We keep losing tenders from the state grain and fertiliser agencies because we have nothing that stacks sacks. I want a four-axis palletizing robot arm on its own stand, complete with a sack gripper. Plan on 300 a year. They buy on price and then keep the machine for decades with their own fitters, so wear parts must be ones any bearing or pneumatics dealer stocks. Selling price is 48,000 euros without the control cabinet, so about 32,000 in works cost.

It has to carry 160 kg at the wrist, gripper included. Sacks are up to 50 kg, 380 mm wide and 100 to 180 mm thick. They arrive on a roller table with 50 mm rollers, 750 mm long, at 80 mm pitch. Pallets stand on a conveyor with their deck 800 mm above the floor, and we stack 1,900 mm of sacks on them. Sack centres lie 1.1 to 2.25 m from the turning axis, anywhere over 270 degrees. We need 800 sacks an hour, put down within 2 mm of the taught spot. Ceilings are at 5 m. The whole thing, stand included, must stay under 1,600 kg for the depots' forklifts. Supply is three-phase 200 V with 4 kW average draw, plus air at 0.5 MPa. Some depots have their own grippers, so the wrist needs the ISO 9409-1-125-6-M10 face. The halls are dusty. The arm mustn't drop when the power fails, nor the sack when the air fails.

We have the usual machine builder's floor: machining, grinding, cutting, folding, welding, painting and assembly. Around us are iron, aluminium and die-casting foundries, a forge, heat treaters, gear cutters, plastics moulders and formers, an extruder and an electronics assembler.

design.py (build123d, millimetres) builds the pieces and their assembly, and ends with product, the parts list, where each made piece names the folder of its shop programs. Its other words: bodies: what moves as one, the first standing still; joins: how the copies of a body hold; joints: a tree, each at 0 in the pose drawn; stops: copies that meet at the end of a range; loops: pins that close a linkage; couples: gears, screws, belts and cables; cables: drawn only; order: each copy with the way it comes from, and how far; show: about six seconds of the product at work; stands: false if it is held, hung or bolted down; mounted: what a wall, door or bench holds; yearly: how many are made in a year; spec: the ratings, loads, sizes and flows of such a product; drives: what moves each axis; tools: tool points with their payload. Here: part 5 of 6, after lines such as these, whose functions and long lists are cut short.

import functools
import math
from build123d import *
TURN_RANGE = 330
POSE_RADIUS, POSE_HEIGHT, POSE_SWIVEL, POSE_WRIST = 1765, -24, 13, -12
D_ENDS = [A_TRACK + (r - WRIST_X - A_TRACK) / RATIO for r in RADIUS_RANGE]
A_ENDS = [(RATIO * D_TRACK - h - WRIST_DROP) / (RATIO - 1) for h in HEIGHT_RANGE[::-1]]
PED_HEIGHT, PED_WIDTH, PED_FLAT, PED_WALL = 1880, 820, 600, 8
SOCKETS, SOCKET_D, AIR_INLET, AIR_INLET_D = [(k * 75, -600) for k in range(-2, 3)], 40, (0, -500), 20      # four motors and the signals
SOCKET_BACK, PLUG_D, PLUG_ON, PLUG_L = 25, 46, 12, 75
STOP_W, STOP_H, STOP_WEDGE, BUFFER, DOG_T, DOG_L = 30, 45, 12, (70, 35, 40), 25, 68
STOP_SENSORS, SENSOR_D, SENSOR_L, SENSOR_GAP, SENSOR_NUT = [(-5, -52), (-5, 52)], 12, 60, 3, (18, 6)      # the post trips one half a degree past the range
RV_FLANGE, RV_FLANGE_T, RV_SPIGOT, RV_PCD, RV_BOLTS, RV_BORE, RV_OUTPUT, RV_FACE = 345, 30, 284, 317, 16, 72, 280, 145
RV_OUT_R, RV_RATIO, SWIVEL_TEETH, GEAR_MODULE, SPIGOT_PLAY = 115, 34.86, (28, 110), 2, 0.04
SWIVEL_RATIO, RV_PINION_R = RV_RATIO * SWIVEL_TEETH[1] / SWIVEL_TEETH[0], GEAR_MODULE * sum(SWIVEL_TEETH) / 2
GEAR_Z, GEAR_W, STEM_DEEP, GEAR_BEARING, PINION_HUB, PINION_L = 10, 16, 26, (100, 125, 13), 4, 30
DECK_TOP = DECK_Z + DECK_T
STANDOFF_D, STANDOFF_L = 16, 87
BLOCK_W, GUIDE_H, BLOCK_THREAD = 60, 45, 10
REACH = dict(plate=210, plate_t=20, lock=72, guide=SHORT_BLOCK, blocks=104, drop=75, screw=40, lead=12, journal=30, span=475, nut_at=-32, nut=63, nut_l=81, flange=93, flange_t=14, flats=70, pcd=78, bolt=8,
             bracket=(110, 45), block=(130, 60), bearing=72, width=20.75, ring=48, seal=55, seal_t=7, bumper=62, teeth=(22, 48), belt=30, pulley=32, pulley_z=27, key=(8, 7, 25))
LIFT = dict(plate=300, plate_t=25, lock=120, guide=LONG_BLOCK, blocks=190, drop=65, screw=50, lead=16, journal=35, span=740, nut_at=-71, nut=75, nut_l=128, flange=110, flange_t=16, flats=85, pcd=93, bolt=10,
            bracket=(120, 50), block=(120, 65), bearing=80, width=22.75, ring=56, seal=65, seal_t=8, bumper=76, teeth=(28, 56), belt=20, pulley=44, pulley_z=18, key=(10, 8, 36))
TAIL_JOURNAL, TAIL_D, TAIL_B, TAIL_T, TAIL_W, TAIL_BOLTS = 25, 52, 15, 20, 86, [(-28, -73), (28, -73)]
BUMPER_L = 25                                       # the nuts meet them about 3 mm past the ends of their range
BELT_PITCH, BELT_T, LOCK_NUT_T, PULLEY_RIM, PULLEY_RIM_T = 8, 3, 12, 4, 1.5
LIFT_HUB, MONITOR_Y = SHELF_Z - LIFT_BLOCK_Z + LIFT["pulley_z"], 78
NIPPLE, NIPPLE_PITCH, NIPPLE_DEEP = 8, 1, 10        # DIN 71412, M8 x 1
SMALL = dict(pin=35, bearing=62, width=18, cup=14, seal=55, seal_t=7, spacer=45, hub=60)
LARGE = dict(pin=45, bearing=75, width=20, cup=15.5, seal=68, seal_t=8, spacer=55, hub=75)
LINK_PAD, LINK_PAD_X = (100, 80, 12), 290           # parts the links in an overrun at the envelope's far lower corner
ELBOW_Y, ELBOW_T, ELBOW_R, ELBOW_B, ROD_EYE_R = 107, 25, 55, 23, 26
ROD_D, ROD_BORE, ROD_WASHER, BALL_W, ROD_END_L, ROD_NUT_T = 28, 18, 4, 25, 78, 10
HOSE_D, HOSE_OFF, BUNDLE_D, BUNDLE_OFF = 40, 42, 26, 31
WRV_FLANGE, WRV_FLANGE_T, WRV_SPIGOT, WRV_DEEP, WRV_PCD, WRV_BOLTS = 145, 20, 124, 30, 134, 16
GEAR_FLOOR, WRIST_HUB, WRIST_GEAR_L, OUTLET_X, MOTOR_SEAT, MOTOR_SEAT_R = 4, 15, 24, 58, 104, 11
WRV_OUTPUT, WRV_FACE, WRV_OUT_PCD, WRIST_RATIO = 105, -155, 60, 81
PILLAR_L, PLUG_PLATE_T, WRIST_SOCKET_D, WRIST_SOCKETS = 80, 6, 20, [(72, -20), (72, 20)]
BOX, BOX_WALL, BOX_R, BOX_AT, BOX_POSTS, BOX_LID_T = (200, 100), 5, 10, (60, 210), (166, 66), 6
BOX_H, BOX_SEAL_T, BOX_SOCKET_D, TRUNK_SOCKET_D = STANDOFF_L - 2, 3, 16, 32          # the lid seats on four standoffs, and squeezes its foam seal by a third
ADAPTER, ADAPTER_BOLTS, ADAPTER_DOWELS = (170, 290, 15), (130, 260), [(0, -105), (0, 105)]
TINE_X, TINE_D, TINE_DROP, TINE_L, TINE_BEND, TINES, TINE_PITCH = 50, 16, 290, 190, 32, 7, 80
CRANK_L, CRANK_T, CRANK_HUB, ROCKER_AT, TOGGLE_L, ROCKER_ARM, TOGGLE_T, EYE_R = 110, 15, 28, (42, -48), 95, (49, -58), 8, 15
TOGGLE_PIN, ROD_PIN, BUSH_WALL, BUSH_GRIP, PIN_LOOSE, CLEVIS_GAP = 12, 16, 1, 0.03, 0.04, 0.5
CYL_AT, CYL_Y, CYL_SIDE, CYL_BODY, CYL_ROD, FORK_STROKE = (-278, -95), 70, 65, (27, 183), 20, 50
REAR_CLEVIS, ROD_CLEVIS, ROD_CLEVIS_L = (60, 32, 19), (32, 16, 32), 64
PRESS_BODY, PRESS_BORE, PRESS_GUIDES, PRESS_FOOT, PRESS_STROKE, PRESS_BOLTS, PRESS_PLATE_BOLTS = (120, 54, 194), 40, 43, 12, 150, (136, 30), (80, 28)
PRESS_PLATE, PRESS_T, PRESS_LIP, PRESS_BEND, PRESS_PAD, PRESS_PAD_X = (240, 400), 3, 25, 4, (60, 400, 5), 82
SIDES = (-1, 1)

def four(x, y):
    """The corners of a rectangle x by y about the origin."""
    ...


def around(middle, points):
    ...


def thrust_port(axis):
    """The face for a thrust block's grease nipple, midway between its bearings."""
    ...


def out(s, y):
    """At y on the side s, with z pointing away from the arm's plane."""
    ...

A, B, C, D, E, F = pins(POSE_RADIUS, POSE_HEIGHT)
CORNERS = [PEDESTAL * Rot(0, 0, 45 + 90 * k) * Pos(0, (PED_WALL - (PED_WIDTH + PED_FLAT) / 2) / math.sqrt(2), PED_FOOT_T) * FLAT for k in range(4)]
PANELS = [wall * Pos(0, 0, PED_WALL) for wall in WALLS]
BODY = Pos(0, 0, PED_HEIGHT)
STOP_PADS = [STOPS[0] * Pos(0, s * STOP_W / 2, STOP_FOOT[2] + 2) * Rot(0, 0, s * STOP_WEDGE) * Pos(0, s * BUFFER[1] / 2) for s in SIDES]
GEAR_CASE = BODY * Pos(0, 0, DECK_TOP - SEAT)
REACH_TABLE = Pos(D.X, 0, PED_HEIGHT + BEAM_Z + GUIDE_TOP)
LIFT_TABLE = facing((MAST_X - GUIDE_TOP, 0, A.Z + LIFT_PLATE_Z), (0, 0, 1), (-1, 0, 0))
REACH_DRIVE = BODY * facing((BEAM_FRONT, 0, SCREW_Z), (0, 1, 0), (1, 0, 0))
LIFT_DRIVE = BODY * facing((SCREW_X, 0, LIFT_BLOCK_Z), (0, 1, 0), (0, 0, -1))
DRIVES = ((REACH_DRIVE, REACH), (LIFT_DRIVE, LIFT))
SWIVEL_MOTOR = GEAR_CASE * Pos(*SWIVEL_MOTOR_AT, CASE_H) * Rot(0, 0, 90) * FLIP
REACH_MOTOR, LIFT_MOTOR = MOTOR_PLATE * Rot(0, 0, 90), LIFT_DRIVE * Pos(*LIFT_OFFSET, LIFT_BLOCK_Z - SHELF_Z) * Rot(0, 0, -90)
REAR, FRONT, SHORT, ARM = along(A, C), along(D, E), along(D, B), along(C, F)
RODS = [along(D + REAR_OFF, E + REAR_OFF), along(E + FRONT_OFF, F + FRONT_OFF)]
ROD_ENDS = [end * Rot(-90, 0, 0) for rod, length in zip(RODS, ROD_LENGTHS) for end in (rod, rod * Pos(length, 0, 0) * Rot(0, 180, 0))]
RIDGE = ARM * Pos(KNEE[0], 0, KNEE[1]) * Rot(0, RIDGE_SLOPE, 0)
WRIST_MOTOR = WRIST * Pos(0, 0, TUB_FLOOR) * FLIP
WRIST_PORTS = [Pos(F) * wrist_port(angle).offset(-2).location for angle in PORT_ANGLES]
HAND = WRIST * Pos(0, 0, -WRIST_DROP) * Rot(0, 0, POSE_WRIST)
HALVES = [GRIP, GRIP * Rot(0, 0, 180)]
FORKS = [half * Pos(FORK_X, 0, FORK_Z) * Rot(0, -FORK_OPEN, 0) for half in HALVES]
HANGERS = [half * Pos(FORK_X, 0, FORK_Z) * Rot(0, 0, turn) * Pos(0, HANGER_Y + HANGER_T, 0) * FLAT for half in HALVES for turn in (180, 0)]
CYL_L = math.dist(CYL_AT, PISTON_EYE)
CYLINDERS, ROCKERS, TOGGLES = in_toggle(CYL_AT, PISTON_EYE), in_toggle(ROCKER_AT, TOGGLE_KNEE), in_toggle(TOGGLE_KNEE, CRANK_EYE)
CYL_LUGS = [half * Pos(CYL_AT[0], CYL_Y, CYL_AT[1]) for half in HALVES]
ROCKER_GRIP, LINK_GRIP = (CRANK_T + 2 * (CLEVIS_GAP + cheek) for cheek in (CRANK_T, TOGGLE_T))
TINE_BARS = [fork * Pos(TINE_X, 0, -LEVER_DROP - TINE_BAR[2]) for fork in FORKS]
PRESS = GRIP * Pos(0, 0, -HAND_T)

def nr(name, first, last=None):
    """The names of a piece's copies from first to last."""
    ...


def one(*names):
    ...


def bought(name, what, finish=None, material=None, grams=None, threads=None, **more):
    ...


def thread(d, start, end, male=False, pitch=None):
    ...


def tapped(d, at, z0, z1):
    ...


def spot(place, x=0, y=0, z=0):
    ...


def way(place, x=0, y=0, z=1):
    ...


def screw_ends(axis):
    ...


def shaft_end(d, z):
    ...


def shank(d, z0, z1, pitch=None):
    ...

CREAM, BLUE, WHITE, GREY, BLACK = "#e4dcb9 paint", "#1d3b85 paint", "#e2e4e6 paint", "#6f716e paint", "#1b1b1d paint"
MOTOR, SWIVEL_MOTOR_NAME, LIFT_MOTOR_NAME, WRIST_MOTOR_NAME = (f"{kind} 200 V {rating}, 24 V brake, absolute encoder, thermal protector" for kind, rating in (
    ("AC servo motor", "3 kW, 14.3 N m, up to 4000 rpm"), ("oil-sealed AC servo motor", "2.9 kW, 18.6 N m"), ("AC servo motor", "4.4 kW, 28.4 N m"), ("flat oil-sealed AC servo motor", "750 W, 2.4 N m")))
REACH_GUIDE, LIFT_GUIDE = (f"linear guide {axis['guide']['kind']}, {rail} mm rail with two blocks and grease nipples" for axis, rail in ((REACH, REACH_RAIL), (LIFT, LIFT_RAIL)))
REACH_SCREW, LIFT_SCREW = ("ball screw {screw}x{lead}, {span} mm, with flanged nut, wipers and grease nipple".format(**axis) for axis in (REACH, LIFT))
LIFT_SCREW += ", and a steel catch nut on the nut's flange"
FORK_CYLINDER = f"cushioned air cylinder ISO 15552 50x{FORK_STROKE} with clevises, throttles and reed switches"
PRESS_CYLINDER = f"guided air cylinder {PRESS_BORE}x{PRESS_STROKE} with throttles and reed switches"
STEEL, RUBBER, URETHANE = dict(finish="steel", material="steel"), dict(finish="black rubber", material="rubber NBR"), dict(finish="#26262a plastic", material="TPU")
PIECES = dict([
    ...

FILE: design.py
    *[piece for name, motor, grams, end in (
        ("Swivel", SWIVEL_MOTOR_NAME, (10000, 4700, 4400, 400), shaft_end(8, PINION_HUB + PINION_L)), ("Servo", MOTOR, (7400, 3000, 1800, 400), shaft_end(8, REACH["pulley_z"] + REACH["pulley"])),
        ("Lift", LIFT_MOTOR_NAME, (12200, 6000, 4400, 400), shaft_end(8, LIFT_HUB + LIFT["pulley"])), ("Wrist", WRIST_MOTOR_NAME, (2200, 600, 700, 150), shaft_end(5, WRIST_HUB + WRIST_GEAR_L)))
      for piece in (bought(f"{name} stator", motor, BLACK, "steel", grams[0]), bought(f"{name} rotor", motor, grams=grams[1], threads=end, **STEEL),
                    bought(f"{name} brake", motor, GREY, "steel", grams[2]), bought(f"{name} encoder", motor, "#a82018 plastic", "plastic", grams[3]))],
    bought("Reach rail", REACH_GUIDE, grams=2060, **STEEL), bought("Lift rail", LIFT_GUIDE, grams=3610, **STEEL),
    *[bought(f"{name} guide block", what, grams=grams, threads=tapped(8, four(*axis["guide"]["holes"]), GUIDE_H, GUIDE_H - BLOCK_THREAD), **STEEL)
      for name, axis, what, grams in (("Reach", REACH, REACH_GUIDE, 900), ("Lift", LIFT, LIFT_GUIDE, 1100))],
    bought("Reach screw", REACH_SCREW, grams=4600, threads=screw_ends(REACH), **STEEL), bought("Reach nut", REACH_SCREW, grams=1400, **STEEL),
    bought("Lift screw", LIFT_SCREW, grams=10500, threads=screw_ends(LIFT), **STEEL), bought("Lift nut", LIFT_SCREW, grams=2800, **STEEL),
    bought("Catch nut", LIFT_SCREW, grams=1700, **STEEL),
    *[bought(name, f"self-locking bearing nut M{d}x1.5", grams=80, threads=[thread(d, (0, 0, 0), (0, 0, LOCK_NUT_T), pitch=1.5)], **STEEL)
      for name, d in (("Lock nut", REACH["journal"]), ("Lift lock nut", LIFT["journal"]), ("Tail nut", TAIL_JOURNAL))],
    *[bought(f"{name} {shaft} pulley", f"timing pulley HTD 8M, {count} teeth, {axis['pulley']} mm wide, keyed bore", "blackened steel", "steel")
      for name, axis in (("Reach", REACH), ("Lift", LIFT)) for shaft, count in zip(("motor", "screw"), axis["teeth"])],
    bought("Reach belt", "high-power timing belt HTD 704-8M-30, aramid cord", "black rubber", "rubber", 120),
    bought("Lift belt", "high-power timing belt HTD 672-8M-20, aramid cord", "black rubber", "rubber", 80),
    *[bought(name, what, **STEEL) for what, names in (("tapered roller bearing 32007 35x62x18", ("Small cone", "Small cup")),
                                                      ("tapered roller bearing 32009 45x75x20", ("Large cone", "Large cup")),
                                                      ("tapered roller bearing 31306 30x72x20.75, of a matched pair", ("Thrust inner ring", "Thrust outer ring")),
                                                      ("tapered roller bearing 31307 35x80x22.75, of a matched pair", ("Lift inner ring", "Lift outer ring")),
                                                      ("ball bearing 6820 100x125x13", ("Gear inner ring", "Gear outer ring")),
                                                      ("double row ball bearing 3009-2RS 45x75x23", ("Elbow inner ring", "Elbow outer ring"))) for name in names],
    *[bought(f"{name} {ring} ring", "ball bearing 6205-2RS 25x52x15", **STEEL) for name in ("Tail", "Fork") for ring in ("inner", "outer")],
    *[bought(name, f"rotary shaft lip seal {size[shaft]}x{size['seal']}x{size['seal_t']}", **RUBBER)
      for name, size, shaft in (("Small seal", SMALL, "spacer"), ("Large seal", LARGE, "spacer"), ("Screw seal", REACH, "screw"), ("Lift seal", LIFT, "screw"))],
    bought("Small shield", "Nilos sealing ring for bearing 32007", "zinc steel", "steel"), bought("Large shield", "Nilos sealing ring for bearing 32009", "zinc steel", "steel"),
    bought("Pivot felt", "felt sealing ring 55x71x4", "grey felt", "felt"), bought("Face felt", "self-adhesive felt ring 78x92x4", "grey felt", "felt"),
    bought("Grease nipple", "grease nipple DIN 71412 A M8x1", "zinc steel", "steel", threads=shank(NIPPLE, -5, 1, NIPPLE_PITCH)),
    bought("Grease plug", "screw plug DIN 906 M8x1", threads=shank(NIPPLE, -8, 0, NIPPLE_PITCH), **STEEL),
    *[bought(name, f"drilled hexagon bolt M{d}x{length} 8.8 with grease nipple", "zinc steel", "steel", threads=shank(d, -length, 0)) for name, d, length in (("Cap screw", 12, 25), ("Reach cap screw", 16, 30))],
    bought("Rod end", "rod end bearing ISO 12240-4 K 20, male", "zinc steel", "steel", threads=[thread(20, (ROD_END_L, 0, 0), (30, 0, 0), True, 1.5)]),
    bought("Rod ball", "rod end bearing ISO 12240-4 K 20, male", **STEEL),
    bought("Rod screw", "low head cap screw DIN 7984 M20x50", threads=shank(20, -50, -24), **STEEL),
    bought("Buffer screw", "low head cap screw DIN 7984 M16x35", threads=shank(16, -35, 0), **STEEL),
    bought("Peak screw", "low head cap screw DIN 7984 M20x110", threads=shank(20, -110, -64), **STEEL),
    bought("Cover washer", "heavy washer DIN 7349 6.4x17x3", CREAM, "steel"), bought("Cover screw", "ISO7380 M6x16", CREAM), bought("Base bolt", "ISO4017 M20x55", "zinc steel"),
    bought("Carriage washer", "wedge-lock washer DIN 25201 M8", "zinc steel", "steel"),
    *[bought(name, "parallel key DIN 6885 {}x{}x{}".format(*axis["key"]), **STEEL) for name, axis in (("Screw key", REACH), ("Lift key", LIFT))],
    bought("Lifting eye", "eye bolt DIN 580 M12", "zinc steel", "steel", threads=shank(12, -20, 0)),
    *[bought(name, "urethane pad {}x{}x{}".format(*size), **URETHANE) for name, size in (("Swivel buffer", BUFFER), ("Link pad", LINK_PAD))],
    *[bought(name, f"urethane ring {axis['screw'] + 2}x{axis['bumper']}x{BUMPER_L}", **URETHANE) for name, axis in (("Screw bumper", REACH), ("Lift bumper", LIFT))],
    bought("Press pad", "rough-top rubber strip {}x{}x{}".format(*PRESS_PAD), **RUBBER), bought("Box seal", "self-adhesive foam sealing strip 5x3", "black rubber", "foam"),
    bought("Limit switch", "inductive proximity switch 24 V, block type, 5 mm range, normally closed", "#d8a512 plastic", "plastic", 60),
    *[bought(name, f"{kind} proximity switch 24 V, M12x1, {facts}", "nickel", "brass", 30, shank(SENSOR_D, 0, SENSOR_L, 1))
      for name, kind, facts in (("Swivel sensor", "inductive", "4 mm range, normally closed"), ("Belt sensor", "capacitive", "8 mm range, closed while the belt is there"))],
    bought("Board spacer", "round spacer 3.2x6x10", "brass", "brass"), bought("Grommet", "cable grommet 32 mm", "black rubber", "rubber"),
    bought("Pillar", f"hexagon spacer M5x{PILLAR_L}, male and female", "zinc steel", "steel", threads=shank(5, -10, 0) + tapped(5, [(0, 0)], PILLAR_L, PILLAR_L - 12)),
    bought("Deck bush", f"split cable gland insert {RV_BORE} mm for seven leads, with strain relief", "black rubber", "rubber"),
    bought("Loop bush", "split cable gland insert 32 mm for four leads of 7 to 10 mm, with strain relief", "black rubber", "rubber"),
    bought("Sleeve bush", f"split cable gland insert 32 mm for a conduit of {BUNDLE_D} mm, with strain relief", "black rubber", "rubber"),
    bought("Earth lug", "ring terminal M6 for 6 mm2", "copper", "copper"),
    bought("Hose clamp", "twin band clamp 28 and 40 mm", "stainless steel", "stainless steel"), bought("Harness clamp", "twin band clamp 28 and 26 mm", "stainless steel", "stainless steel"),
    *[bought(name, what, "aluminium", "aluminium", grams, shank(d, -SOCKET_BACK, 0, 1.5)) for name, what, d, grams in (
        ("Power socket", "keyed feed-through socket M40, three poles of 630 V 75 A, earth and a brake pair", SOCKET_D, 220), ("Signal socket", "keyed feed-through socket M40, 40 poles 24 V", SOCKET_D, 200),
        ("Air inlet", "bulkhead air coupling M20, 10 mm tube", AIR_INLET_D, 40))],
    bought("Harness plug", "keyed cable plug M40 with backshell and cable clamp", "aluminium", "aluminium", 250, [thread(SOCKET_D, (0, 0, 0), (0, 0, PLUG_ON + 1), pitch=1.5)]),
    bought("Socket nut", "lock nut M40x1.5", threads=[thread(SOCKET_D, (0, 0, 0), (0, 0, 8), pitch=1.5)], **STEEL),
    *[bought(name, f"keyed panel socket {what}, IP67, M{d}x1.5 thread, with pigtail", "nickel", "brass", grams, shank(d, -8, 0, 1.5)) for name, what, d, grams in (
        ("Box socket", "M12, 8 poles 30 V 2 A", BOX_SOCKET_D, 20), ("Trunk socket", "M27, 36 poles 30 V 2 A", TRUNK_SOCKET_D, 90), ("Wrist socket", "M17, 7 poles 630 V 20 A", WRIST_SOCKET_D, 40))],
    bought("Fork cylinder", FORK_CYLINDER, "aluminium", "aluminium", 1400), bought("Fork piston", FORK_CYLINDER, grams=800, **STEEL),
    bought("Press cylinder", PRESS_CYLINDER, "aluminium", "aluminium", 2400),
    bought("Press piston", PRESS_CYLINDER, grams=1400, threads=tapped(6, four(*PRESS_PLATE_BOLTS), -PRESS_BODY[2] - 14, -PRESS_BODY[2] - 2), **STEEL),
    *[bought(name, f"hardened clevis pin {d} mm with head and groove, grip {grip:g} mm", **STEEL)
      for name, d, grip in (("Clevis pin", TOGGLE_PIN, REAR_CLEVIS[0]), ("Rocker pin", TOGGLE_PIN, ROCKER_GRIP), ("Link pin", TOGGLE_PIN, LINK_GRIP), ("Piston pin", ROD_PIN, ROD_CLEVIS[0]))],
    *[bought(name, f"plain bush ISO 3547 {d}x{d + 2 * BUSH_WALL}x{CRANK_T}, lined with PTFE", "bronze", "bronze") for name, d in (("Toggle bush", TOGGLE_PIN), ("Piston bush", ROD_PIN))],
    bought("Lug bush", "flanged sintered bronze bush ISO 2795 12x18x15", "bronze", "bronze"),
    bought("Valve block", "manifold with three 5/2 solenoid valves 24 V 1 W and an inlet check valve", "#20283a plastic", "aluminium", 900),
    *[bought(name, size) for size, names in {
        "ISO7380 M6x10": ["Panel screw"], "ISO7380 M6x12": ["Press plate screw"], "ISO10642 M8x25": ["Lug screw"],
        "ISO4017 M20x60": ["Locking bolt"],
        "ISO4017 M10x25": ["Brace bolt"], "ISO4017 M8x50": ["Jack screw"], "ISO4017 M8x25": ["Lift jack screw"],
        "ISO4032 M8": ["Jack nut"], "ISO4035 M20x1.5": ["Rod nut", "Air inlet nut"], "ISO4035 M12x1": ["Sensor nut"], "ISO7040 M20": ["Peak nut"],
        "ISO7089 M10": ["Plate washer", "Lift motor washer"], "DIN6799 9": ["Pin clip"], "DIN6799 12": ["Piston clip"],
        "ISO2338 16x50": ["Base dowel"], "ISO2338 10x32": ["Deck dowel"], "ISO2338 10x30": ["Hand dowel"], "ISO2338 8x30": ["Gear case dowel"],
        "ISO4762 M3x16": ["Board screw"], "ISO4762 M4x25": ["Switch screw"], "ISO4762 M5x12": ["Lid screw"], "ISO4762 M5x16": ["Wrist gear screw"], "ISO4762 M5x35": ["Valve screw"],
        "ISO4762 M6x12": ["Earth screw"], "ISO4762 M6x16": ["Box screw"], "ISO4762 M6x20": ["Retainer screw", "Wrist motor screw"], "ISO4762 M6x35": ["Wrist case screw"],
        "ISO4762 M8x20": ["Shaft screw", "Swivel gear screw"], "ISO4762 M8x25": ["Rail screw", "Servo screw", "Boss screw", "End bar screw", "Tine bar screw", "Press cylinder screw"],
        "ISO4762 M8x30": ["Carriage screw", "Beam screw"], "ISO4762 M8x35": ["Nut screw", "Lift carriage screw"], "ISO4762 M8x40": ["Flange screw"], "ISO4762 M8x65": ["Gear case screw"],
        "ISO4762 M10x30": ["Plate screw", "Hand screw"], "ISO4762 M10x35": ["Tail screw"], "ISO4762 M10x40": ["Lift motor screw"], "ISO4762 M10x80": ["Lift block screw", "Lift nut screw"],
        "ISO4762 M12x35": ["Deck screw", "Swivel motor screw"], "ISO4762 M12x45": ["Hanger screw"], "ISO4762 M12x50": ["Swivel case screw", "Adapter screw"], "ISO4762 M12x120": ["Reach block screw"],
    }.items() for name in names],
])

X, Y, Z = [1, 0, 0], [0, 1, 0], [0, 0, 1]
BACK, RIGHT, DOWN = [-1, 0, 0], [0, -1, 0], [0, 0, -1]
OUTWARD = (RIGHT, Y)


def servo(name):
    return one(f"{name} stator", f"{name} brake", f"{name} encoder")


def all_of(counts):
    return [copy for name, count in counts.items() for copy in nr(name, 1, count)]


def pivot_in(size, first, cap, cap_first, screw_first):
    """What turns with a pivot's hub, besides its pin."""
    return [copy for part in ("cone", "spacer", "shield") for copy in nr(f"{size} {part}", first, first + 1)] + nr(cap, cap_first, cap_first + 1) + nr("Cap screw", screw_first, screw_first + 1)


def pivot_out(size, first):
    """What turns with a pivot's fork."""
    return nr(f"{size} cup", first, first + 1) + nr(f"{size} seal", first, first + 1)


def screw_parts(axis, k):
    own = SCREW_NAMES[axis]
    return one(f"{axis} screw", f"{axis} screw pulley", own["sleeve"], own["key"], own["lock"], own["collar"]) + nr(f"{own['rings']} inner ring", 1, 2) + nr(own["bumper"], 2) \
        + [f"Tail inner ring-{k}", f"Tail nut-{k}"]


def fork_parts(k):
    return [f"{name}-{k}" for name in ("Fork shaft", "Fork crank", "Tine bar", "Tie rod")] + nr("Fork lever", 2 * k - 1, 2 * k) + nr("Fork inner ring", 2 * k - 1, 2 * k) \
        + nr("Tine bar screw", 4 * k - 3, 4 * k) + nr("Tine", TINES * (k - 1) + 1, TINES * k) + nr("Toggle bush", 3 * k)


SCREW_NAMES = {
    "Reach": dict(catch=(), bolts="Nut screw", collar="Stop collar", bumper="Screw bumper", rings="Thrust", seal="Screw seal", retainer="Retainer", sleeve="Pulley sleeve", key="Screw key", lock="Lock nut"),
    "Lift": dict(catch=("Catch nut",), bolts="Lift nut screw", collar="Lift collar", bumper="Lift bumper", rings="Lift", seal="Lift seal", retainer="Lift retainer", sleeve="Lift sleeve", key="Lift key", lock="Lift lock nut")}
FRAME = one("Deck", "Cross beam", "Shelf", "Shelf leg", "Cross rib", "Rear column", "Tail post", "Loop anchor", "Box wall") + nr("Standoff", 1, 15) \
    + [f"{name}-{k}" for name in ("Mast", "Mast cap", "Mast gusset", "Front post", "Rail beam", "Beam cap", "Jack lug", "Locking lug") for k in (1, 2)]
BODIES = {
    "pedestal": one("Pedestal foot"),
    "body": FRAME + servo("Swivel") + servo("Servo") + servo("Lift") + ["Stop foot-2", "Earth lug-2", "Earth screw-2"] + nr("Buffer screw", 5, 8)
    + one("Swivel reducer output", "Swivel dog", "Cable tube", "Gear case", "Gear outer ring", "Grease plug", "Junction board", "Box seal", "Box lid", "Trunk socket", "Reach thrust block",
          "Lift thrust block", "Retainer", "Lift retainer", "Screw bumper", "Lift bumper", "Motor plate", "Lift jack screw", "Reach belt",
          "Right cover", "Left cover", "Front panel", "Rear panel", "Deck bush", "Loop bush")
    + all_of({"Deck dowel": 2, "Deck screw": 9, "Gear case dowel": 2, "Gear case screw": 9, "Grease nipple": 3, "Swivel motor screw": 4, "Swivel sensor": 2, "Belt sensor": 2, "Sensor nut": 4,
              "Brace": 2, "Brace bolt": 4, "Lifting eye": 4, "Reach rail": 2, "Lift rail": 2, "Rail screw": 32, "Limit switch": 4, "Switch screw": 8, "Board spacer": 4, "Board screw": 4,
              "Box screw": 4, "Box socket": 9, "Reach block screw": 4, "Lift block screw": 4, "Thrust outer ring": 2, "Lift outer ring": 2, "Screw seal": 2, "Lift seal": 2,
              "Retainer screw": 12, "Tail bracket": 2, "Tail screw": 4, "Tail outer ring": 2, "Lift motor washer": 4, "Plate washer": 4, "Plate screw": 4, "Jack screw": 2,
              "Jack nut": 3, "Servo screw": 4, "Lift motor screw": 4, "Lift belt": 2, "Cover washer": 11, "Cover screw": 11}),
    "centre gear": one("Centre gear", "Gear inner ring"),
    "swivel rotor": one("Swivel rotor", "Swivel input gear", "Swivel gear screw"),
    "reach rotor": one("Servo rotor", "Reach motor pulley", "Shaft washer", "Shaft screw"),
    "lift rotor": one("Lift rotor", "Lift motor pulley") + ["Shaft washer-2", "Shaft screw-2"],
    "reach screw": screw_parts("Reach", 1),
    "lift screw": screw_parts("Lift", 2),
    "reach carriage": one("Locking bolt", "Locking sleeve", "Reach plate", "Pin post", "Lever post", "Nut bracket", "Reach nut", "Reach pin", "Centre spacer", "Rod ball", "Rod washer", "Rod screw")
    + all_of({"Pin boss": 2, "Boss screw": 3, "Reach guide block": 4, "Carriage screw": 16, "Carriage washer": 16, "Nut screw": 8, "Leg spacer": 2, "Reach cap": 2, "Reach cap screw": 2})
    + nr("Large cone", 5, 8) + nr("Large shield", 5, 6) + ["Loop anchor-2", "Loop bush-2"],
    "lift carriage": ["Locking bolt-2", "Locking sleeve-2"] + one("Lift plate", "Large hub", "Lift nut", "Catch nut", "Lift pin", "Lift bracket") + all_of({"Lift lug": 2, "Lift guide block": 4, "Lift carriage screw": 16, "Lift nut screw": 8})
    + nr("Carriage washer", 17, 32) + pivot_in("Large", 1, "Carriage cap", 1, 7),
    "rear link": one("Rear tube") + nr("Rear leg", 1, 2) + nr("Rear cheek", 1, 2) + nr("Rear end", 1, 2) + pivot_out("Large", 1) + pivot_out("Small", 1) + pivot_out("Small", 3),
    "short link": nr("Short plate", 1, 2) + one("Small hub", "Small pin") + nr("Large cup", 7, 8) + nr("Pivot felt", 1, 2) + nr("Face felt", 1, 2) + pivot_in("Small", 1, "Small cap", 1, 1),
    "front link": one("Front tube", "Front end", "Mitre end", "Link pad") + nr("Front leg", 1, 2) + nr("Front cheek", 1, 2) + pivot_out("Large", 3) + nr("Large cup", 5, 6),
    "forearm": nr("Forearm side", 1, 2) + nr("Forearm ring", 1, 2) + nr("Small hub", 2, 3) + nr("Small pin", 2, 3) + ["Large hub-2"]
    + one("Forearm belly", "Forearm ridge", "Ridge end", "Forearm nose", "Forearm tail", "Elbow pin", "Elbow spacer", "Elbow inner ring")
    + pivot_in("Small", 3, "Tail cap", 1, 5) + pivot_in("Small", 5, "Small cap", 3, 3) + pivot_in("Large", 3, "Elbow cap", 1, 9),
    "elbow plate": one("Elbow plate", "Elbow outer ring") + nr("Rod ball", 2, 3) + nr("Rod washer", 2, 3) + nr("Rod screw", 2, 3),
    "rear rod": one("Rear rod") + nr("Rod end", 1, 2) + nr("Rod nut", 1, 2) + ["Hose clamp-3"] + nr("Harness clamp", 1, 3),
    "front rod": one("Front rod") + nr("Rod end", 3, 4) + nr("Rod nut", 3, 4) + nr("Hose clamp", 1, 2) + nr("Harness clamp", 4, 6),
    "wrist": one("Wrist housing", "Wrist lid", "Grommet", "Wrist reducer case", "Rod spacer", "Peak screw", "Peak nut", "Plug plate", "Sleeve bush") + servo("Wrist") + pivot_out("Small", 5)
    + ["Rod ball-4", "Grease nipple-4", "Grease plug-2", "Loop bush-3"] + all_of({"Lid screw": 4, "Pillar": 2, "Wrist socket": 2, "Wrist motor screw": 4, "Wrist case screw": WRV_BOLTS}),
    "wrist rotor": one("Wrist rotor", "Wrist input gear", "Wrist gear screw"),
    "hand": one("Wrist reducer output", "Tool flange", "Adapter plate", "Hand plate", "Valve block", "Hose bracket", "Press cylinder") + ["Sleeve bush-2"]
    + nr("Pillar", 3, 4) + nr("Lid screw", 5, 6) + nr("Pin clip", 3, 4)
    + all_of({"Flange screw": 6, "Hand dowel": 4, "Hand screw": 6, "Adapter screw": 4, "Hand beam": 2, "Beam screw": 8, "End bar": 2, "End bar screw": 12, "Valve screw": 2, "Hanger": 4,
              "Hanger screw": 12, "Fork outer ring": 4, "Cylinder lug": 2, "Lug bush": 4, "Rocker lug": 4, "Lug screw": 8, "Rocker pin": 2, "Press cylinder screw": 4}),
    **{f"fork {k}": fork_parts(k) for k in (1, 2)},
    **{f"barrel {k}": [f"Fork cylinder-{k}", f"Clevis pin-{k}", f"Pin clip-{k}"] for k in (1, 2)},
    **{f"piston {k}": [f"Fork piston-{k}", f"Piston pin-{k}", f"Piston clip-{k}"] for k in (1, 2)},
    **{f"rocker {k}": [f"Rocker-{k}", f"Piston bush-{k}"] + nr("Toggle bush", 3 * k - 2, 3 * k - 1) for k in (1, 2)},
    **{f"toggle {k}": nr("Toggle link", 2 * k - 1, 2 * k) + nr("Link pin", 2 * k - 1, 2 * k) + nr("Pin clip", 2 * k + 3, 2 * k + 4) for k in (1, 2)},
    "press": one("Press piston", "Press plate") + nr("Press pad", 1, 2) + nr("Press plate screw", 1, 4),
}


def joined(how, firsts, seconds):
    return [[a, b, how] for a in firsts for b in seconds]


def paired(how, firsts, seconds):
    return [[a, b, how] for a, b in zip(firsts, seconds)]


# All welds are MAG fillet or corner welds; those on the stainless forks are TIG. On the front and rear link, the weld toes at the tips of legs and cheeks are ground.
# Screws on moving links, shafts and pivots are set with medium threadlocker; the grease rooms of swivel and wrist are closed with liquid gasket on
# their flanges, on the cable tube and on the screws that reach into them. Neither is listed as a join
JOINS = [
    *joined("weld", nr("Pedestal side", 1, 4) + nr("Pedestal corner", 1, 4), one("Pedestal foot", "Pedestal top")),
    *paired("weld", nr("Pedestal corner", 1, 4) * 2, nr("Pedestal side", 1, 4) + nr("Pedestal side", 2, 4) + one("Pedestal side")),
    *joined("weld", all_of({"Mast": 2, "Front post": 2, "Mast gusset": 2}) + nr("Standoff", 12, 15) + one("Shelf leg", "Cross rib", "Tail post", "Loop anchor", "Box wall"), one("Deck")),
    ["Loop anchor-2", "Lever post-1", "weld"], *paired("weld", one("Stop post", "Swivel dog"), nr("Stop foot", 1, 2)),
    *paired("weld", nr("Locking lug", 1, 2), one("Rail beam", "Mast")),
    *[join for a, b in (("Mast cap", "Mast"), ("Mast gusset", "Mast"), ("Rail beam", "Mast"), ("Rail beam", "Front post"), ("Beam cap", "Rail beam")) for join in paired("weld", nr(a, 1, 2), nr(b, 1, 2))],
    *joined("weld", nr("Rail beam", 1, 2) + nr("Jack lug", 1, 2) + nr("Standoff", 7, 8), one("Cross beam")),
    *joined("weld", nr("Mast gusset", 1, 2) + one("Shelf leg", "Rear column"), one("Shelf")), *joined("weld", nr("Mast", 1, 2) + one("Shelf leg"), one("Cross rib")),
    *paired("weld", nr("Standoff", 1, 6), ["Mast-1", "Mast-1", "Front post-1", "Mast-2", "Mast-2", "Front post-2"]), *joined("weld", nr("Standoff", 9, 11), one("Rear column")),
    *joined("weld", one("Pin post", "Lever post", "Nut bracket"), one("Reach plate")),
    *joined("weld", nr("Lift lug", 1, 2), one("Lift plate", "Large hub")), ["Lift bracket-1", "Lift plate-1", "weld"],
    *joined("weld", nr("Rear leg", 1, 2) + nr("Rear cheek", 1, 2) + nr("Rear end", 1, 2), one("Rear tube")),
    *joined("weld", nr("Front leg", 1, 2) + nr("Front cheek", 1, 2) + one("Front end", "Mitre end"), one("Front tube")),
    *joined("weld", nr("Short plate", 1, 2), one("Small hub")),
    *joined("weld", nr("Forearm ring", 1, 2) + nr("Small hub", 2, 3) + ["Large hub-2"] + one("Forearm belly", "Forearm ridge", "Forearm nose", "Forearm tail"), nr("Forearm side", 1, 2)),
    *joined("weld", one("Ridge end", "Forearm tail"), one("Forearm ridge")),
    *[join for k in (1, 2) for join in joined("weld", nr("Fork lever", 2 * k - 1, 2 * k) + [f"Fork crank-{k}"], [f"Fork shaft-{k}"])
      + joined("weld", nr("Tine", TINES * (k - 1) + 1, TINES * k), [f"Tine bar-{k}", f"Tie rod-{k}"])],
    *[join for part in ("cup", "seal") for join in paired("press", nr(f"Small {part}", 1, 6), nr("Rear leg", 1, 2) + nr("Rear cheek", 1, 2) + one("Wrist housing") * 2)
      + paired("press", nr(f"Large {part}", 1, 4), nr("Rear leg", 1, 2) + nr("Front cheek", 1, 2))],
    *paired("press", nr("Large cup", 5, 8), nr("Front leg", 1, 2) + nr("Short plate", 1, 2)), ["Elbow outer ring-1", "Elbow plate-1", "press"],
    *paired("press", nr("Pivot felt", 1, 2), nr("Short plate", 1, 2)), *paired("glue", nr("Face felt", 1, 2), nr("Short plate", 1, 2)),
    *paired("press", nr("Screw seal", 1, 2) + nr("Lift seal", 1, 2), one("Reach thrust block", "Retainer", "Lift thrust block", "Lift retainer")),
    *paired("press", one("Gear outer ring", "Gear inner ring"), one("Gear case", "Centre gear")), ["Cable tube-1", "Swivel reducer output-1", "glue"],
    *paired("press", nr("Loop bush", 1, 3) + nr("Sleeve bush", 1, 2) + one("Deck bush"), nr("Loop anchor", 1, 2) + one("Plug plate", "Plug plate", "Hose bracket", "Cable tube")),
    *[join for k in (1, 2) for join in paired("press", nr("Toggle bush", 3 * k - 2, 3 * k) + nr("Piston bush", k), [f"{name}-{k}" for name in ("Rocker", "Rocker", "Fork crank", "Rocker")])
      + joined("press", nr("Lug bush", 2 * k - 1, 2 * k), nr("Cylinder lug", k))],
    *paired("press", nr("Fork outer ring", 1, 4), nr("Hanger", 1, 4)), *paired("press", nr("Fork inner ring", 1, 4), ["Fork shaft-1"] * 2 + ["Fork shaft-2"] * 2),
    *joined("press", nr("Base dowel", 1, 2), one("Base")), *joined("press", nr("Deck dowel", 1, 2) + nr("Gear case dowel", 1, 2), one("Deck")), *joined("press", nr("Hand dowel", 1, 4), one("Adapter plate")),
    *paired("glue", nr("Screw bumper", 1, 2) + nr("Lift bumper", 1, 2) + one("Link pad", "Box seal"), one("Reach thrust block", "Stop collar", "Lift thrust block", "Lift collar", "Front tube", "Box wall")),
    *joined("glue", nr("Swivel buffer", 1, 2), one("Stop post")), *joined("glue", nr("Press pad", 1, 2), one("Press plate")),
    *joined("clamp", ["Hose clamp-3"] + nr("Harness clamp", 1, 3), one("Rear rod")), *joined("clamp", nr("Hose clamp", 1, 2) + nr("Harness clamp", 4, 6), one("Front rod")),
    ["Grommet-1", "Wrist lid-1", "snap"],
]


def hinge(name, on_body, moves, place, axis, span=None):
    return {"name": name, "type": "hinge", "on": on_body, "moves": moves, "at": spot(place), "axis": axis, **({"range": span} if span else {})}


def slide(name, on_body, moves, place, axis, span):
    return {"name": name, "type": "slide", "on": on_body, "moves": moves, "at": spot(place), "axis": axis, "range": [round(v, 2) for v in span]}


def loop(first, second, place, axis=Y):
    return {"between": [first, second], "at": spot(place), "axis": axis}


REACH_RANGE, LIFT_RANGE = [x - D.X for x in D_ENDS], [PED_HEIGHT + z - A.Z for z in A_ENDS]
JOINTS = [
    hinge("swivel", "pedestal", "body", BODY, Z, [s * TURN_RANGE / 2 - POSE_SWIVEL for s in SIDES]),
    slide("reach", "body", "reach carriage", REACH_TABLE, X, REACH_RANGE),
    slide("lift", "body", "lift carriage", LIFT_TABLE, Z, LIFT_RANGE),
    hinge("pin A", "lift carriage", "rear link", Pos(A), Y), hinge("pin C", "rear link", "forearm", Pos(C), Y), hinge("pin F", "forearm", "wrist", Pos(F), Y),
    hinge("pin D front", "reach carriage", "front link", Pos(D), Y), hinge("pin D short", "reach carriage", "short link", Pos(D), Y),
    hinge("elbow plate", "forearm", "elbow plate", Pos(E) * out(1, ELBOW_Y), Y),
    hinge("rear rod foot", "reach carriage", "rear rod", ROD_ENDS[0], Y), hinge("front rod head", "elbow plate", "front rod", ROD_ENDS[2], Y),
    hinge("wrist", "wrist", "hand", HAND, Z, [s * TURN_RANGE / 2 - POSE_WRIST for s in SIDES]),
    hinge("centre gear", "body", "centre gear", GEAR_CASE, Z), hinge("swivel rotor", "body", "swivel rotor", SWIVEL_MOTOR, Z), hinge("wrist rotor", "wrist", "wrist rotor", WRIST_MOTOR, Z),
    hinge("reach screw", "body", "reach screw", REACH_DRIVE, X), hinge("reach rotor", "body", "reach rotor", REACH_MOTOR, X),
    hinge("lift screw", "body", "lift screw", LIFT_DRIVE, Z), hinge("lift rotor", "body", "lift rotor", LIFT_MOTOR, Z),
    *[joint for k, (half, fork, cylinder, rocker, toggle) in enumerate(zip(HALVES, FORKS, CYLINDERS, ROCKERS, TOGGLES), 1) for joint in (
        *[hinge(f"{name} {k}", carrier, f"{name} {k}", place, way(half, 0, 1, 0))
          for name, carrier, place in (("fork", "hand", fork), ("barrel", "hand", cylinder), ("rocker", "hand", rocker), ("toggle", f"rocker {k}", toggle))],
        slide(f"grip {k}", f"barrel {k}", f"piston {k}", cylinder * Pos(CYL_BODY[1], 0, 0), way(cylinder, 1, 0, 0), (0, FORK_STROKE)))],
    slide("press", "hand", "press", PRESS, DOWN, (0, PRESS_STROKE)),
]
LOOPS = [loop("short link", "rear link", Pos(B)), loop("front link", "forearm", Pos(E)), loop("rear rod", "elbow plate", ROD_ENDS[1]), loop("front rod", "wrist", ROD_ENDS[3]),
         *[loop(f"{first} {k}", f"{second} {k}", link * Pos(length, 0, 0), way(link, 0, 1, 0))
           for first, second, links, length in (("piston", "rocker", CYLINDERS, CYL_L), ("toggle", "fork", TOGGLES, TOGGLE_L)) for k, link in enumerate(links, 1)]]
COUPLES = [
    {"follows": "centre gear", "drive": "swivel", "ratio": RV_RATIO, "between": one("Centre gear", "Swivel reducer output"), "unit": True},
    {"follows": "swivel rotor", "drive": "centre gear", "ratio": -SWIVEL_TEETH[1] / SWIVEL_TEETH[0], "between": one("Swivel input gear", "Centre gear"), "unit": True},
    {"follows": "wrist rotor", "drive": "wrist", "ratio": WRIST_RATIO, "between": one("Wrist input gear", "Wrist reducer output"), "unit": True},
    *[couple for name, axis in (("Reach", REACH), ("Lift", LIFT)) for couple in (
        {"follows": f"{name.lower()} screw", "drive": name.lower(), "ratio": -360 / axis["lead"], "between": one(f"{name} screw", f"{name} nut"), "unit": True},
        {"follows": f"{name.lower()} rotor", "drive": f"{name.lower()} screw", "between": one(f"{name} motor pulley", f"{name} screw pulley"), "belt": f"{name} belt-1"})],
    {"follows": "lift rotor", "drive": "lift screw", "between": one("Lift motor pulley", "Lift screw pulley"), "belt": "Lift belt-2"},
]


def thrust(torque, axis):
    """Newtons at a carriage, at 88% efficiency of belt and screw."""
    return round(torque * axis["teeth"][1] / axis["teeth"][0] * 2 * math.pi * 0.88 / (axis["lead"] / 1000), -2)


# With the rated load, weight asks at most 9.3 kN of the reach and 18.5 kN of the lift, both at the far lower corner of the envelope.
# The reducers pass 78%; the cylinders work at 0.5 MPa; speeds are estimates. The amplifiers hold the peaks of reach, lift and
# wrist below the motors' own, at what the screws' supports and the wrist's reducer bear; the swivel is rated at its reducer's 1960 N m.
# The controller holds the wrist to 4 m/s: 130 degrees a second out to 1765 mm, 90 at full reach. A swing then asks up to 19 kN
# of the reach, and tilts the swivel's reducer with up to 8500 of its 8820 N m. Each axis is braked ahead of its limit, so that the overtravel switches
# and bumpers meet only a slow overrun, such as a wrong zero gives.
DRIVE_LIST = [
    {"joint": "swivel", "by": one("Swivel stator", "Swivel rotor"), "rated": 1960, "peak": round(45.1 * SWIVEL_RATIO * 0.78, -1), "speed": 130, "brake": True},
    {"joint": "reach", "by": one("Servo stator", "Servo rotor"), "rated": thrust(14.3, REACH), "peak": 28000, "speed": 333, "brake": True},
    {"joint": "lift", "by": one("Lift stator", "Lift rotor"), "rated": thrust(28.4, LIFT), "peak": 25000, "speed": 320, "brake": True},
    {"joint": "wrist", "by": one("Wrist stator", "Wrist rotor"), "rated": round(2.4 * WRIST_RATIO * 0.78, -1), "peak": 410, "speed": 300, "brake": True},
    *[{"joint": f"grip {k}", "by": [f"Fork cylinder-{k}", f"Fork piston-{k}"], "rated": 820, "peak": 980, "speed": 200} for k in (1, 2)],
    {"joint": "press", "by": one("Press cylinder", "Press piston"), "rated": 525, "peak": 625, "speed": 300},
]


# ---- Order of assembly
def put(copies, source=Z, travel=100):
    return {"put": copies, "from": source, "travel": travel}


def each(copies, source=Z, travel=100):
    return [put([copy], source, travel) for copy in copies]


def by_path(copies, *moves):
    return {"put": copies, "path": [list(move) for move in moves]}


def group(name, first, *steps):
    return {"group": name, "steps": [{"put": first}, *steps]}

def from_both_sides(name, first, travel=60):
    return [put([f"{name}-{first + k}"], side, travel) for k, side in enumerate(OUTWARD)]


def cups(size, first):
    """Seals and cups are pressed into a fork's cheeks from outside."""
    return from_both_sides(f"{size} seal", first) + from_both_sides(f"{size} cup", first, 40)


def cones(size, first):
    """Once the pin is in, spacer, greased cone and shield are threaded onto each of its ends."""
    return [step for part in ("spacer", "cone", "shield") for step in from_both_sides(f"{size} {part}", first, 80)]


def capped(cap, first, screw):
    return from_both_sides(cap, first, 20) + from_both_sides("Cap screw", screw, 35)


def screw_drive(axis, k, pulley_side):
    """The ball screw goes into its carriage's bracket, and its supports go onto it."""
    own, tail_side, (drive, sizes) = SCREW_NAMES[axis], [-v for v in pulley_side], DRIVES[k - 1]
    return [put(one(f"{axis} screw", f"{axis} nut", *own["catch"]), tail_side, 850), put(nr(own["bolts"], 1, 8), tail_side, 85),
            group(f"{axis} collar", one(own["collar"]), put(nr(own["bumper"], 2), pulley_side, 10)), put([f"@{axis} collar"], tail_side, 75),
            put([f"Tail inner ring-{k}", f"Tail outer ring-{k}"], tail_side, 35), put([f"Tail nut-{k}"], tail_side, 20), put([f"Tail bracket-{k}"], tail_side, 50),
            group(f"{axis} head", one(f"{axis} thrust block"), put(one(own["bumper"]), tail_side, 10), put(one(own["seal"]), pulley_side, 70),
                  put(nr("Grease nipple", k + 1), way(drive * thrust_port(sizes).location), 15)),
            put([f"@{axis} head"], pulley_side, 180), *[put([f"{own['rings']} {ring} ring-{n}" for ring in ("inner", "outer")], pulley_side, 140) for n in (1, 2)],
            group(f"{axis} retainer", one(own["retainer"]), put(nr(own["seal"], 2), tail_side, 15)), put([f"@{axis} retainer"], pulley_side, 90),
            put(nr("Retainer screw", 6 * k - 5, 6 * k), pulley_side, 30), put(one(own["sleeve"]), pulley_side, 90), put(one(own["key"]), Y, 15)]


def rod_end(n):
    return group(f"rod end {n}", [f"Rod end-{n}", f"Rod ball-{n}"], put([f"Rod nut-{n}"], way(ROD_ENDS[n - 1], 1, 0, 0), 50))


def level_rod_steps(name, rod, ends, clamps):
    return [*map(rod_end, ends),
            group(name.lower(), one(name), *each(clamps, way(rod, -1, 0, 0), 1400), *[put([f"@rod end {n}"], way(ROD_ENDS[n - 1], -1, 0, 0), 40) for n in ends])]


def fork_steps(k):
    fork, bar = FORKS[k - 1], TINE_BARS[k - 1]
    ends = way(fork, 0, -1, 0), way(fork, 0, 1, 0)
    return [group(f"tines {k}", [f"Tine bar-{k}"], put(nr("Tine", TINES * (k - 1) + 1, TINES * k), way(bar, 0, 0, -1), 20), put([f"Tie rod-{k}"], way(bar, 1, 0, 0), 20)),
            *[group(f"hanger {n}", [f"Hanger-{n}"], put([f"Fork inner ring-{n}", f"Fork outer ring-{n}"], way(HANGERS[n - 1]), 20)) for n in (2 * k - 1, 2 * k)],
            group(f"fork {k}", [f"Fork shaft-{k}"], put([f"Fork crank-{k}"], ends[1], 120), *[put([f"Fork lever-{2 * k - 1 + n}"], end, 50) for n, end in enumerate(ends)],
                  put(nr("Toggle bush", 3 * k), ends[0], 20),
                  put([f"@tines {k}"], way(bar, 0, 0, -1), 20), put(nr("Tine bar screw", 4 * k - 3, 4 * k), way(bar, 0, 0, -1), 30),
                  *[put([f"@hanger {2 * k - 1 + n}"], end, 30) for n, end in enumerate(ends)])]


def toggle_steps(k):
    """Cylinder and rocker go under the hand plate; the pins go in from the middle, where the press isn't yet."""
    half = HALVES[k - 1]
    inner = way(half, 0, -1, 0)
    return [put([f"Fork cylinder-{k}", f"Fork piston-{k}"], DOWN), put(nr("Clevis pin", k), inner, 70), put(nr("Pin clip", k), DOWN, 20),
            group(f"rocker {k}", nr("Rocker", k), put(nr("Toggle bush", 3 * k - 2, 3 * k - 1) + nr("Piston bush", k), inner, 20)), put([f"@rocker {k}"], way(half, 1, 0, 0), 60),
            put(nr("Rocker pin", k) + nr("Piston pin", k), inner, 55), *each(nr("Pin clip", k + 2) + nr("Piston clip", k), DOWN, 20)]


def link_steps(k):
    inner, outer = way(HALVES[k - 1], 0, -1, 0), way(HALVES[k - 1], 0, 1, 0)
    return [put(nr("Toggle link", 2 * k - 1), inner, 20), put(nr("Toggle link", 2 * k), outer, 20), put(nr("Link pin", 2 * k - 1, 2 * k), inner, 40), put(nr("Pin clip", 2 * k + 3, 2 * k + 4), DOWN, 20)]


def scaled(direction, length):
    return [v * length for v in direction]


UP_LINKS, ARM_UP = way(REAR, 1, 0, 0), way(ARM)
ORDER = [
    {"put": one("Pedestal foot")}, put(nr("Pedestal side", 1, 4)), *[put([f"Pedestal corner-{k}"], way(corner), 30) for k, corner in enumerate(CORNERS, 1)], put(one("Pedestal top")),
    *[by_path(one(name), (0, 0, 400), scaled(way(PANELS[3]), 150)) for name in ("Earth lug", "Earth screw")],
    group("socket panel", one("Socket panel"), put(nr("Power socket", 1, 4) + one("Signal socket", "Air inlet"), way(PANELS[3]), 30),
          put(nr("Socket nut", 1, 5) + one("Air inlet nut"), way(PANELS[3], z=-1), 30)),
    put(["@socket panel"], way(PANELS[3]), 40), put(nr("Panel screw", 25, 32), way(PANELS[3]), 15),
    put(one("Base")), put(nr("Base dowel", 1, 2)), put(nr("Base bolt", 1, 4)),
    group("stop post", one("Stop foot"), put(one("Stop post")), *[put(nr("Swivel buffer", k), way(pad, 0, s, 0), 10) for k, s, pad in zip((1, 2), SIDES, STOP_PADS)]),
    put(["@stop post"]), put(nr("Buffer screw", 1, 4), Z, 40),
    put(one("Swivel reducer case", "Swivel reducer output")), put(nr("Swivel case screw", 1, RV_BOLTS)),

    group("swivel dog", ["Stop foot-2"], put(one("Swivel dog"), DOWN), put(nr("Swivel sensor", 1, 2), DOWN, 70), put(nr("Sensor nut", 1, 2), DOWN, 30)),
    group("frame", one("Deck"), put(nr("Mast", 1, 2) + nr("Front post", 1, 2) + nr("Standoff", 12, 15) + one("Tail post", "Loop anchor", "Box wall")), put(nr("Mast cap", 1, 2)),
          put(one("Cross rib")), put(one("Shelf leg"), BACK), put(one("Shelf"), BACK), *from_both_sides("Mast gusset", 1), put(one("Rear column")),
          put(nr("Rail beam", 1, 2), X), put(nr("Beam cap", 1, 2), X), put(one("Cross beam"), X), put(nr("Jack lug", 1, 2), X), put(nr("Locking lug", 1, 2), Y),
          put(nr("Standoff", 1, 3), RIGHT), put(nr("Standoff", 4, 6), Y), put(nr("Standoff", 7, 8), X), put(nr("Standoff", 9, 11), BACK),
          put(["@swivel dog"], DOWN), put(nr("Buffer screw", 5, 8), DOWN, 40)),
    put(["@frame"], Z, 200), put(nr("Deck dowel", 1, 2) + nr("Gear case dowel", 1, 2), Z, 40), put(nr("Deck screw", 1, 9), Z, 50), put(one("Cable tube")), put(one("Centre gear")),
    group("gear case", one("Gear case"), put(one("Gear inner ring", "Gear outer ring"), DOWN, 50), put(one("Grease nipple", "Grease plug"), Z, 15)),
    put(["@gear case"], Z, 80), put(nr("Gear case screw", 1, 9), Z, 70),
    put(one("Deck bush"), Z, 15), put(one("Loop bush"), X, 15), put(["Earth lug-2"], Z, 10), put(["Earth screw-2"], Z, 15),
    group("swivel motor", servo("Swivel") + one("Swivel rotor"), put(one("Swivel input gear"), DOWN, 40), put(one("Swivel gear screw"), DOWN, 25)),
    put(["@swivel motor"], Z, 60), *each(["Swivel motor screw-1", "Swivel motor screw-4"], Z, 250), by_path(nr("Swivel motor screw", 2, 3), (0, 0, 40), (0, -200, 0)),
    put(nr("Board spacer", 1, 4), Z, 100), put(one("Junction board"), Z, 100), put(nr("Board screw", 1, 4), Z, 100), put(one("Box seal"), Z, 10),
    group("box lid", one("Box lid"), put(nr("Box socket", 1, 9) + one("Trunk socket"), Z, 15)), put(["@box lid"], Z, 20), put(nr("Box screw", 1, 4), Z, 20),
    put(nr("Belt sensor", 1, 2), Y, 40), put(nr("Sensor nut", 3, 4), Y, 40), put(["Jack nut-3"], RIGHT, 10), put(one("Lift jack screw"), RIGHT, 30),
    put(nr("Limit switch", 1, 4), RIGHT, 20), put(nr("Switch screw", 1, 8), RIGHT, 30), put(nr("Lifting eye", 1, 4), Z, 30),
    put(nr("Reach rail", 1, 2), Z, 20), put(nr("Rail screw", 1, 12), Z, 45), put(nr("Reach guide block", 1, 4), X, 400),
    put(nr("Lift rail", 1, 2), BACK, 20), put(nr("Rail screw", 13, 32), BACK, 45), put(nr("Lift guide block", 1, 4), Z, 500),

    group("reach slide", one("Reach plate"), put(one("Nut bracket"), DOWN), put(one("Pin post", "Lever post")),
          put(["Loop anchor-2"], RIGHT, 20), put(["Loop bush-2"], Z, 15), *screw_drive("Reach", 1, X)),
    put(["@reach slide"], Z, 600), put(nr("Carriage washer", 1, 16), Z, 10), put(nr("Carriage screw", 1, 16), Z, 35), put(one("Locking sleeve"), Z, 10), put(one("Locking bolt"), Z, 65), put(nr("Reach block screw", 1, 4), Z, 125), put(nr("Tail screw", 1, 2), X, 40),
    group("reach motor", one("Motor plate"), put(servo("Servo") + one("Servo rotor"), BACK, 80), put(nr("Servo screw", 1, 4), BACK, 30), put(one("Reach motor pulley"), X, 40),
          put(one("Shaft washer"), X, 10), put(one("Shaft screw"), X, 25)),
    put(["@reach motor"], X, 350), put(nr("Plate washer", 1, 4), X, 10), put(nr("Plate screw", 1, 4), X, 35), by_path(one("Reach belt"), (0, 0, -35), (60, 0, 0)),
    put(one("Reach screw pulley"), X, 60), put(one("Lock nut"), X, 30), put(nr("Jack nut", 1, 2), Z, 10), put(nr("Jack screw", 1, 2), Z, 55),
    rod_end(1), put(one("Rod washer"), RIGHT, 20), put(["@rod end 1"], RIGHT, 40), put(one("Rod screw"), RIGHT, 55),

    group("rear link", one("Rear tube"), put(["Rear end-1"], way(REAR, -1, 0, 0)), put(["Rear end-2"], UP_LINKS), *from_both_sides("Rear leg", 1), *from_both_sides("Rear cheek", 1),
          *cups("Large", 1), *cups("Small", 1), *cups("Small", 3)),
    group("lift slide", one("Lift plate"), put(one("Lift bracket"), BACK), put(nr("Lift lug", 1, 2), X), put(one("Large hub"), RIGHT, 140), *screw_drive("Lift", 2, DOWN),
          put(["@rear link"], UP_LINKS, 150), put(one("Lift pin"), RIGHT, 210), *cones("Large", 1), *capped("Carriage cap", 1, 7)),
    put(["@lift slide"], Z, 1000), put(nr("Carriage washer", 17, 32), BACK, 5), put(nr("Lift carriage screw", 1, 16), BACK, 40), put(["Locking sleeve-2"], BACK, 10), put(["Locking bolt-2"], BACK, 65),
    *[by_path(nr("Lift block screw", 2 * k + 1, 2 * k + 2), (0, 0, 350), scaled(side, 350)) for k, side in enumerate(OUTWARD)], put(nr("Tail screw", 3, 4), Z, 40),
    group("lift motor", servo("Lift") + one("Lift rotor"), put(one("Lift motor pulley"), DOWN, 50), put(["Shaft washer-2"], DOWN, 10), put(["Shaft screw-2"], DOWN, 25)),
    put(["@lift motor"], Z, 100), put(nr("Lift motor washer", 1, 4), Z, 10), put(nr("Lift motor screw", 1, 4), Z, 45),
    *[{"put": [belt], "in_place": "threaded"} for belt in nr("Lift belt", 1, 2)],      # a slack belt is laid flat, passed under the motor's pulley and hooked over its flange
    by_path(one("Lift screw pulley"), (0, 0, -100), (-300, 0, 0)), by_path(one("Lift lock nut"), (0, 0, -60), (-300, 0, 0)),

    group("short link", one("Small hub"), *from_both_sides("Short plate", 1), *from_both_sides("Pivot felt", 1), put(one("Centre spacer"), RIGHT, 120),
          *from_both_sides("Large cup", 7, 40), *from_both_sides("Face felt", 1, 10)),
    put(["@short link"], X, 500), put(one("Small pin"), RIGHT, 210), *cones("Small", 1), *capped("Small cap", 1, 1),
    group("front link", one("Front tube"), put(one("Mitre end"), way(FRONT, -1, 0, 0)), put(one("Front end"), UP_LINKS), *from_both_sides("Front leg", 1),
          *from_both_sides("Front cheek", 1), *from_both_sides("Large cup", 5, 40), *cups("Large", 3), put(one("Link pad"), way(FRONT), 10)),
    put(["@front link"], UP_LINKS, 400), put(one("Reach pin"), RIGHT, 400),
    *[step for name, first in (("Large cone", 7), ("Leg spacer", 1), ("Large cone", 5), ("Large shield", 5), ("Pin boss", 1)) for step in from_both_sides(name, first, 170)],
    put(nr("Boss screw", 1, 3), RIGHT, 30), *from_both_sides("Reach cap", 1, 20), *from_both_sides("Reach cap screw", 1, 35),
    *from_both_sides("Brace", 1, 120), put(nr("Brace bolt", 1, 2), RIGHT, 30), put(nr("Brace bolt", 3, 4), Y, 30),
    group("forearm", ["Forearm side-1"], put(nr("Forearm ring", 1, 2), Y), put(["Forearm side-2"], Y), put(nr("Small hub", 2, 3) + ["Large hub-2"], Y, 140),
          put(one("Forearm belly"), way(ARM, z=-1)), put(one("Forearm ridge"), ARM_UP), put(one("Ridge end"), way(RIDGE)), *each(one("Forearm nose", "Forearm tail"), ARM_UP)),
    put(["@forearm"], UP_LINKS, 200), put(["Small pin-2"] + one("Elbow pin"), RIGHT, 250), *cones("Small", 3), *capped("Tail cap", 1, 5), *cones("Large", 3), put(one("Elbow spacer"), Y, 50),
    group("elbow plate", one("Elbow plate"), put(one("Elbow inner ring", "Elbow outer ring"), Y, 30)), put(["@elbow plate"], Y, 40), *capped("Elbow cap", 1, 9),

    group("wrist motor", servo("Wrist") + one("Wrist rotor"), put(one("Wrist input gear"), DOWN, 30), put(one("Wrist gear screw"), DOWN, 20)),
    group("plug plate", one("Plug plate"), put(nr("Wrist socket", 1, 2) + ["Loop bush-3", "Sleeve bush-1"], Z, 15)),
    group("wrist", one("Wrist housing"), *cups("Small", 5), put(one("Wrist reducer case", "Wrist reducer output"), DOWN, 50),
          put(nr("Wrist case screw", 1, WRV_BOLTS), DOWN, 40), put(["@wrist motor"], Z, 260), put(nr("Wrist motor screw", 1, 4), Z, 100),
          put(one("Wrist lid"), Z, 200), put(nr("Lid screw", 1, 2) + nr("Pillar", 1, 2), Z, 15), put(one("Grommet"), Z, 10), put(["@plug plate"], Z, 20), put(nr("Lid screw", 3, 4), Z, 15),
          put(["Grease nipple-4"], way(WRIST_PORTS[0]), 15), put(["Grease plug-2"], way(WRIST_PORTS[1]), 15), put(one("Tool flange"), DOWN, 20), put(nr("Flange screw", 1, 6), DOWN, 50)),
    put(["@wrist"], way(ARM, 1, 0, 0), 200), put(["Small pin-3"], RIGHT, 210), *cones("Small", 5), *capped("Small cap", 3, 3),
    *level_rod_steps("Rear rod", RODS[0], [2], ["Hose clamp-3"] + nr("Harness clamp", 1, 3)[::-1]),
    *level_rod_steps("Front rod", RODS[1], [3, 4], nr("Harness clamp", 4, 6)[::-1] + nr("Hose clamp", 1, 2)[::-1]),
    put(["@rear rod"], UP_LINKS, 40), put(["Rod washer-2"], Z, 60), put(["Rod washer-3"] + one("Rod spacer"), Y, 20), put(["@front rod"], Y, 40),
    put(nr("Rod screw", 2, 3) + one("Peak screw"), Y, 115), put(one("Peak nut"), RIGHT, 30),

    *fork_steps(1), *fork_steps(2),
    *[group(f"lug {k}", nr("Cylinder lug", k), *[put(nr("Lug bush", 2 * k - 1 + n), way(lug, 0, s, 0), 20) for n, s in enumerate(SIDES)]) for k, lug in enumerate(CYL_LUGS, 1)],
    group("hand", one("Hand plate"), put(nr("Hand beam", 1, 2) + nr("Rocker lug", 1, 4), DOWN), put(nr("Beam screw", 1, 8) + nr("Lug screw", 1, 8), Z, 35),
          put(nr("End bar", 1, 2)), *each(["@lug 1", "@lug 2"], DOWN), put(nr("End bar screw", 1, 12), Z, 30), put(one("Valve block")), put(nr("Valve screw", 1, 2), Z, 40),
          put(nr("Pillar", 3, 4), Z, 15), put(one("Hose bracket"), Z, 20), put(nr("Lid screw", 5, 6) + ["Sleeve bush-2"], Z, 15),
          *toggle_steps(1), *toggle_steps(2), *each(["@fork 1", "@fork 2"], DOWN, 150),
          *[put(nr("Hanger screw", 3 * n + 1, 3 * n + 3), way(hanger, z=-1), 50) for n, hanger in enumerate(HANGERS)], *link_steps(1), *link_steps(2),
          put(one("Press cylinder", "Press piston"), DOWN, 200), put(nr("Press cylinder screw", 1, 4), DOWN, 30),
          group("press plate", one("Press plate"), put(nr("Press pad", 1, 2), DOWN, 10)), put(["@press plate"], DOWN, 30), put(nr("Press plate screw", 1, 4), DOWN, 15)),
    group("adapter", one("Adapter plate"), put(nr("Hand dowel", 1, 2), Z, 20), put(nr("Hand dowel", 3, 4), DOWN, 20)),
    put(["@adapter"], DOWN, 30), put(nr("Hand screw", 1, 6), DOWN, 35), put(["@hand"], DOWN, 100),
    *[by_path(nr("Adapter screw", k), (0, 0, 55), scaled(way(HAND, 0, y, 0), 200)) for k, (_, y) in enumerate(four(*ADAPTER_BOLTS), 1)],

    put(nr("Harness plug", 1, 5), way(PANELS[3], z=-1), PED_WIDTH),
    *[step for k, panel in enumerate(PANELS[:3]) for step in (put(nr("Pedestal panel", k + 1), way(panel), 40), put(nr("Panel screw", 8 * k + 1, 8 * k + 8), way(panel), 15))],
    put(one("Front panel"), X, 200), put(one("Rear panel"), BACK, 200), put(one("Right cover"), RIGHT, 250), put(one("Left cover"), Y, 250),
    *[put(nr(name, first, last), side, 20) for first, last, side in ((1, 3, RIGHT), (4, 6, Y), (7, 8, X), (9, 11, BACK)) for name in ("Cover washer", "Cover screw")],
]


# ---- Cables
def run(body, place, *corners):
    return body, [(place * Pos(corner)).position for corner in corners]


def cable(d, finish, *runs):
    """Each run keeps its place on its body and bends at 3.5 d; between runs the cable hangs free."""
    # The cable ties inside the covers and under the hand plate are left out
    through = []
    for body, corners in runs:
        legs = [(b - a).normalized() for a, b in zip(corners, corners[1:])]
        marks = [(corners[0], legs[0])]
        for corner, before, after in zip(corners[1:], legs, legs[1:]):
            bend = 3.5 * d * math.tan(math.radians(before.get_angle(after)) / 2)
            marks += [(corner - before * bend, before), (corner + after * bend, after)]
        through += [[body, [round(v, 2) for v in at], [round(v, 4) for v in heading]] for at, heading in marks + [(corners[-1], legs[-1])]]
    return {"d": d, "finish": finish, "through": through}


def from_inlet(start, bore):
    """From a plug to the pedestal's middle; above, the cable hangs 1.4 m free and takes the swivel's twist."""
    inward = (start * Pos(0, 0, 70)).position
    return run("pedestal", Pos(), start.position, inward, (2 * bore[0], 2 * bore[1], inward.Z), (2 * bore[0], 2 * bore[1], inward.Z + 100))


def up_bore(bore, z):
    return (*bore[:2], 0), (*bore[:2], z)


def from_box(plug, z, shift=0):
    """Up from a socket in the junction box's lid."""
    x, y = around(BOX_AT, [plug])[0]
    return (x, y + shift, DECK_TOP + STANDOFF_L + BOX_LID_T + 14), (x, y + shift, z)
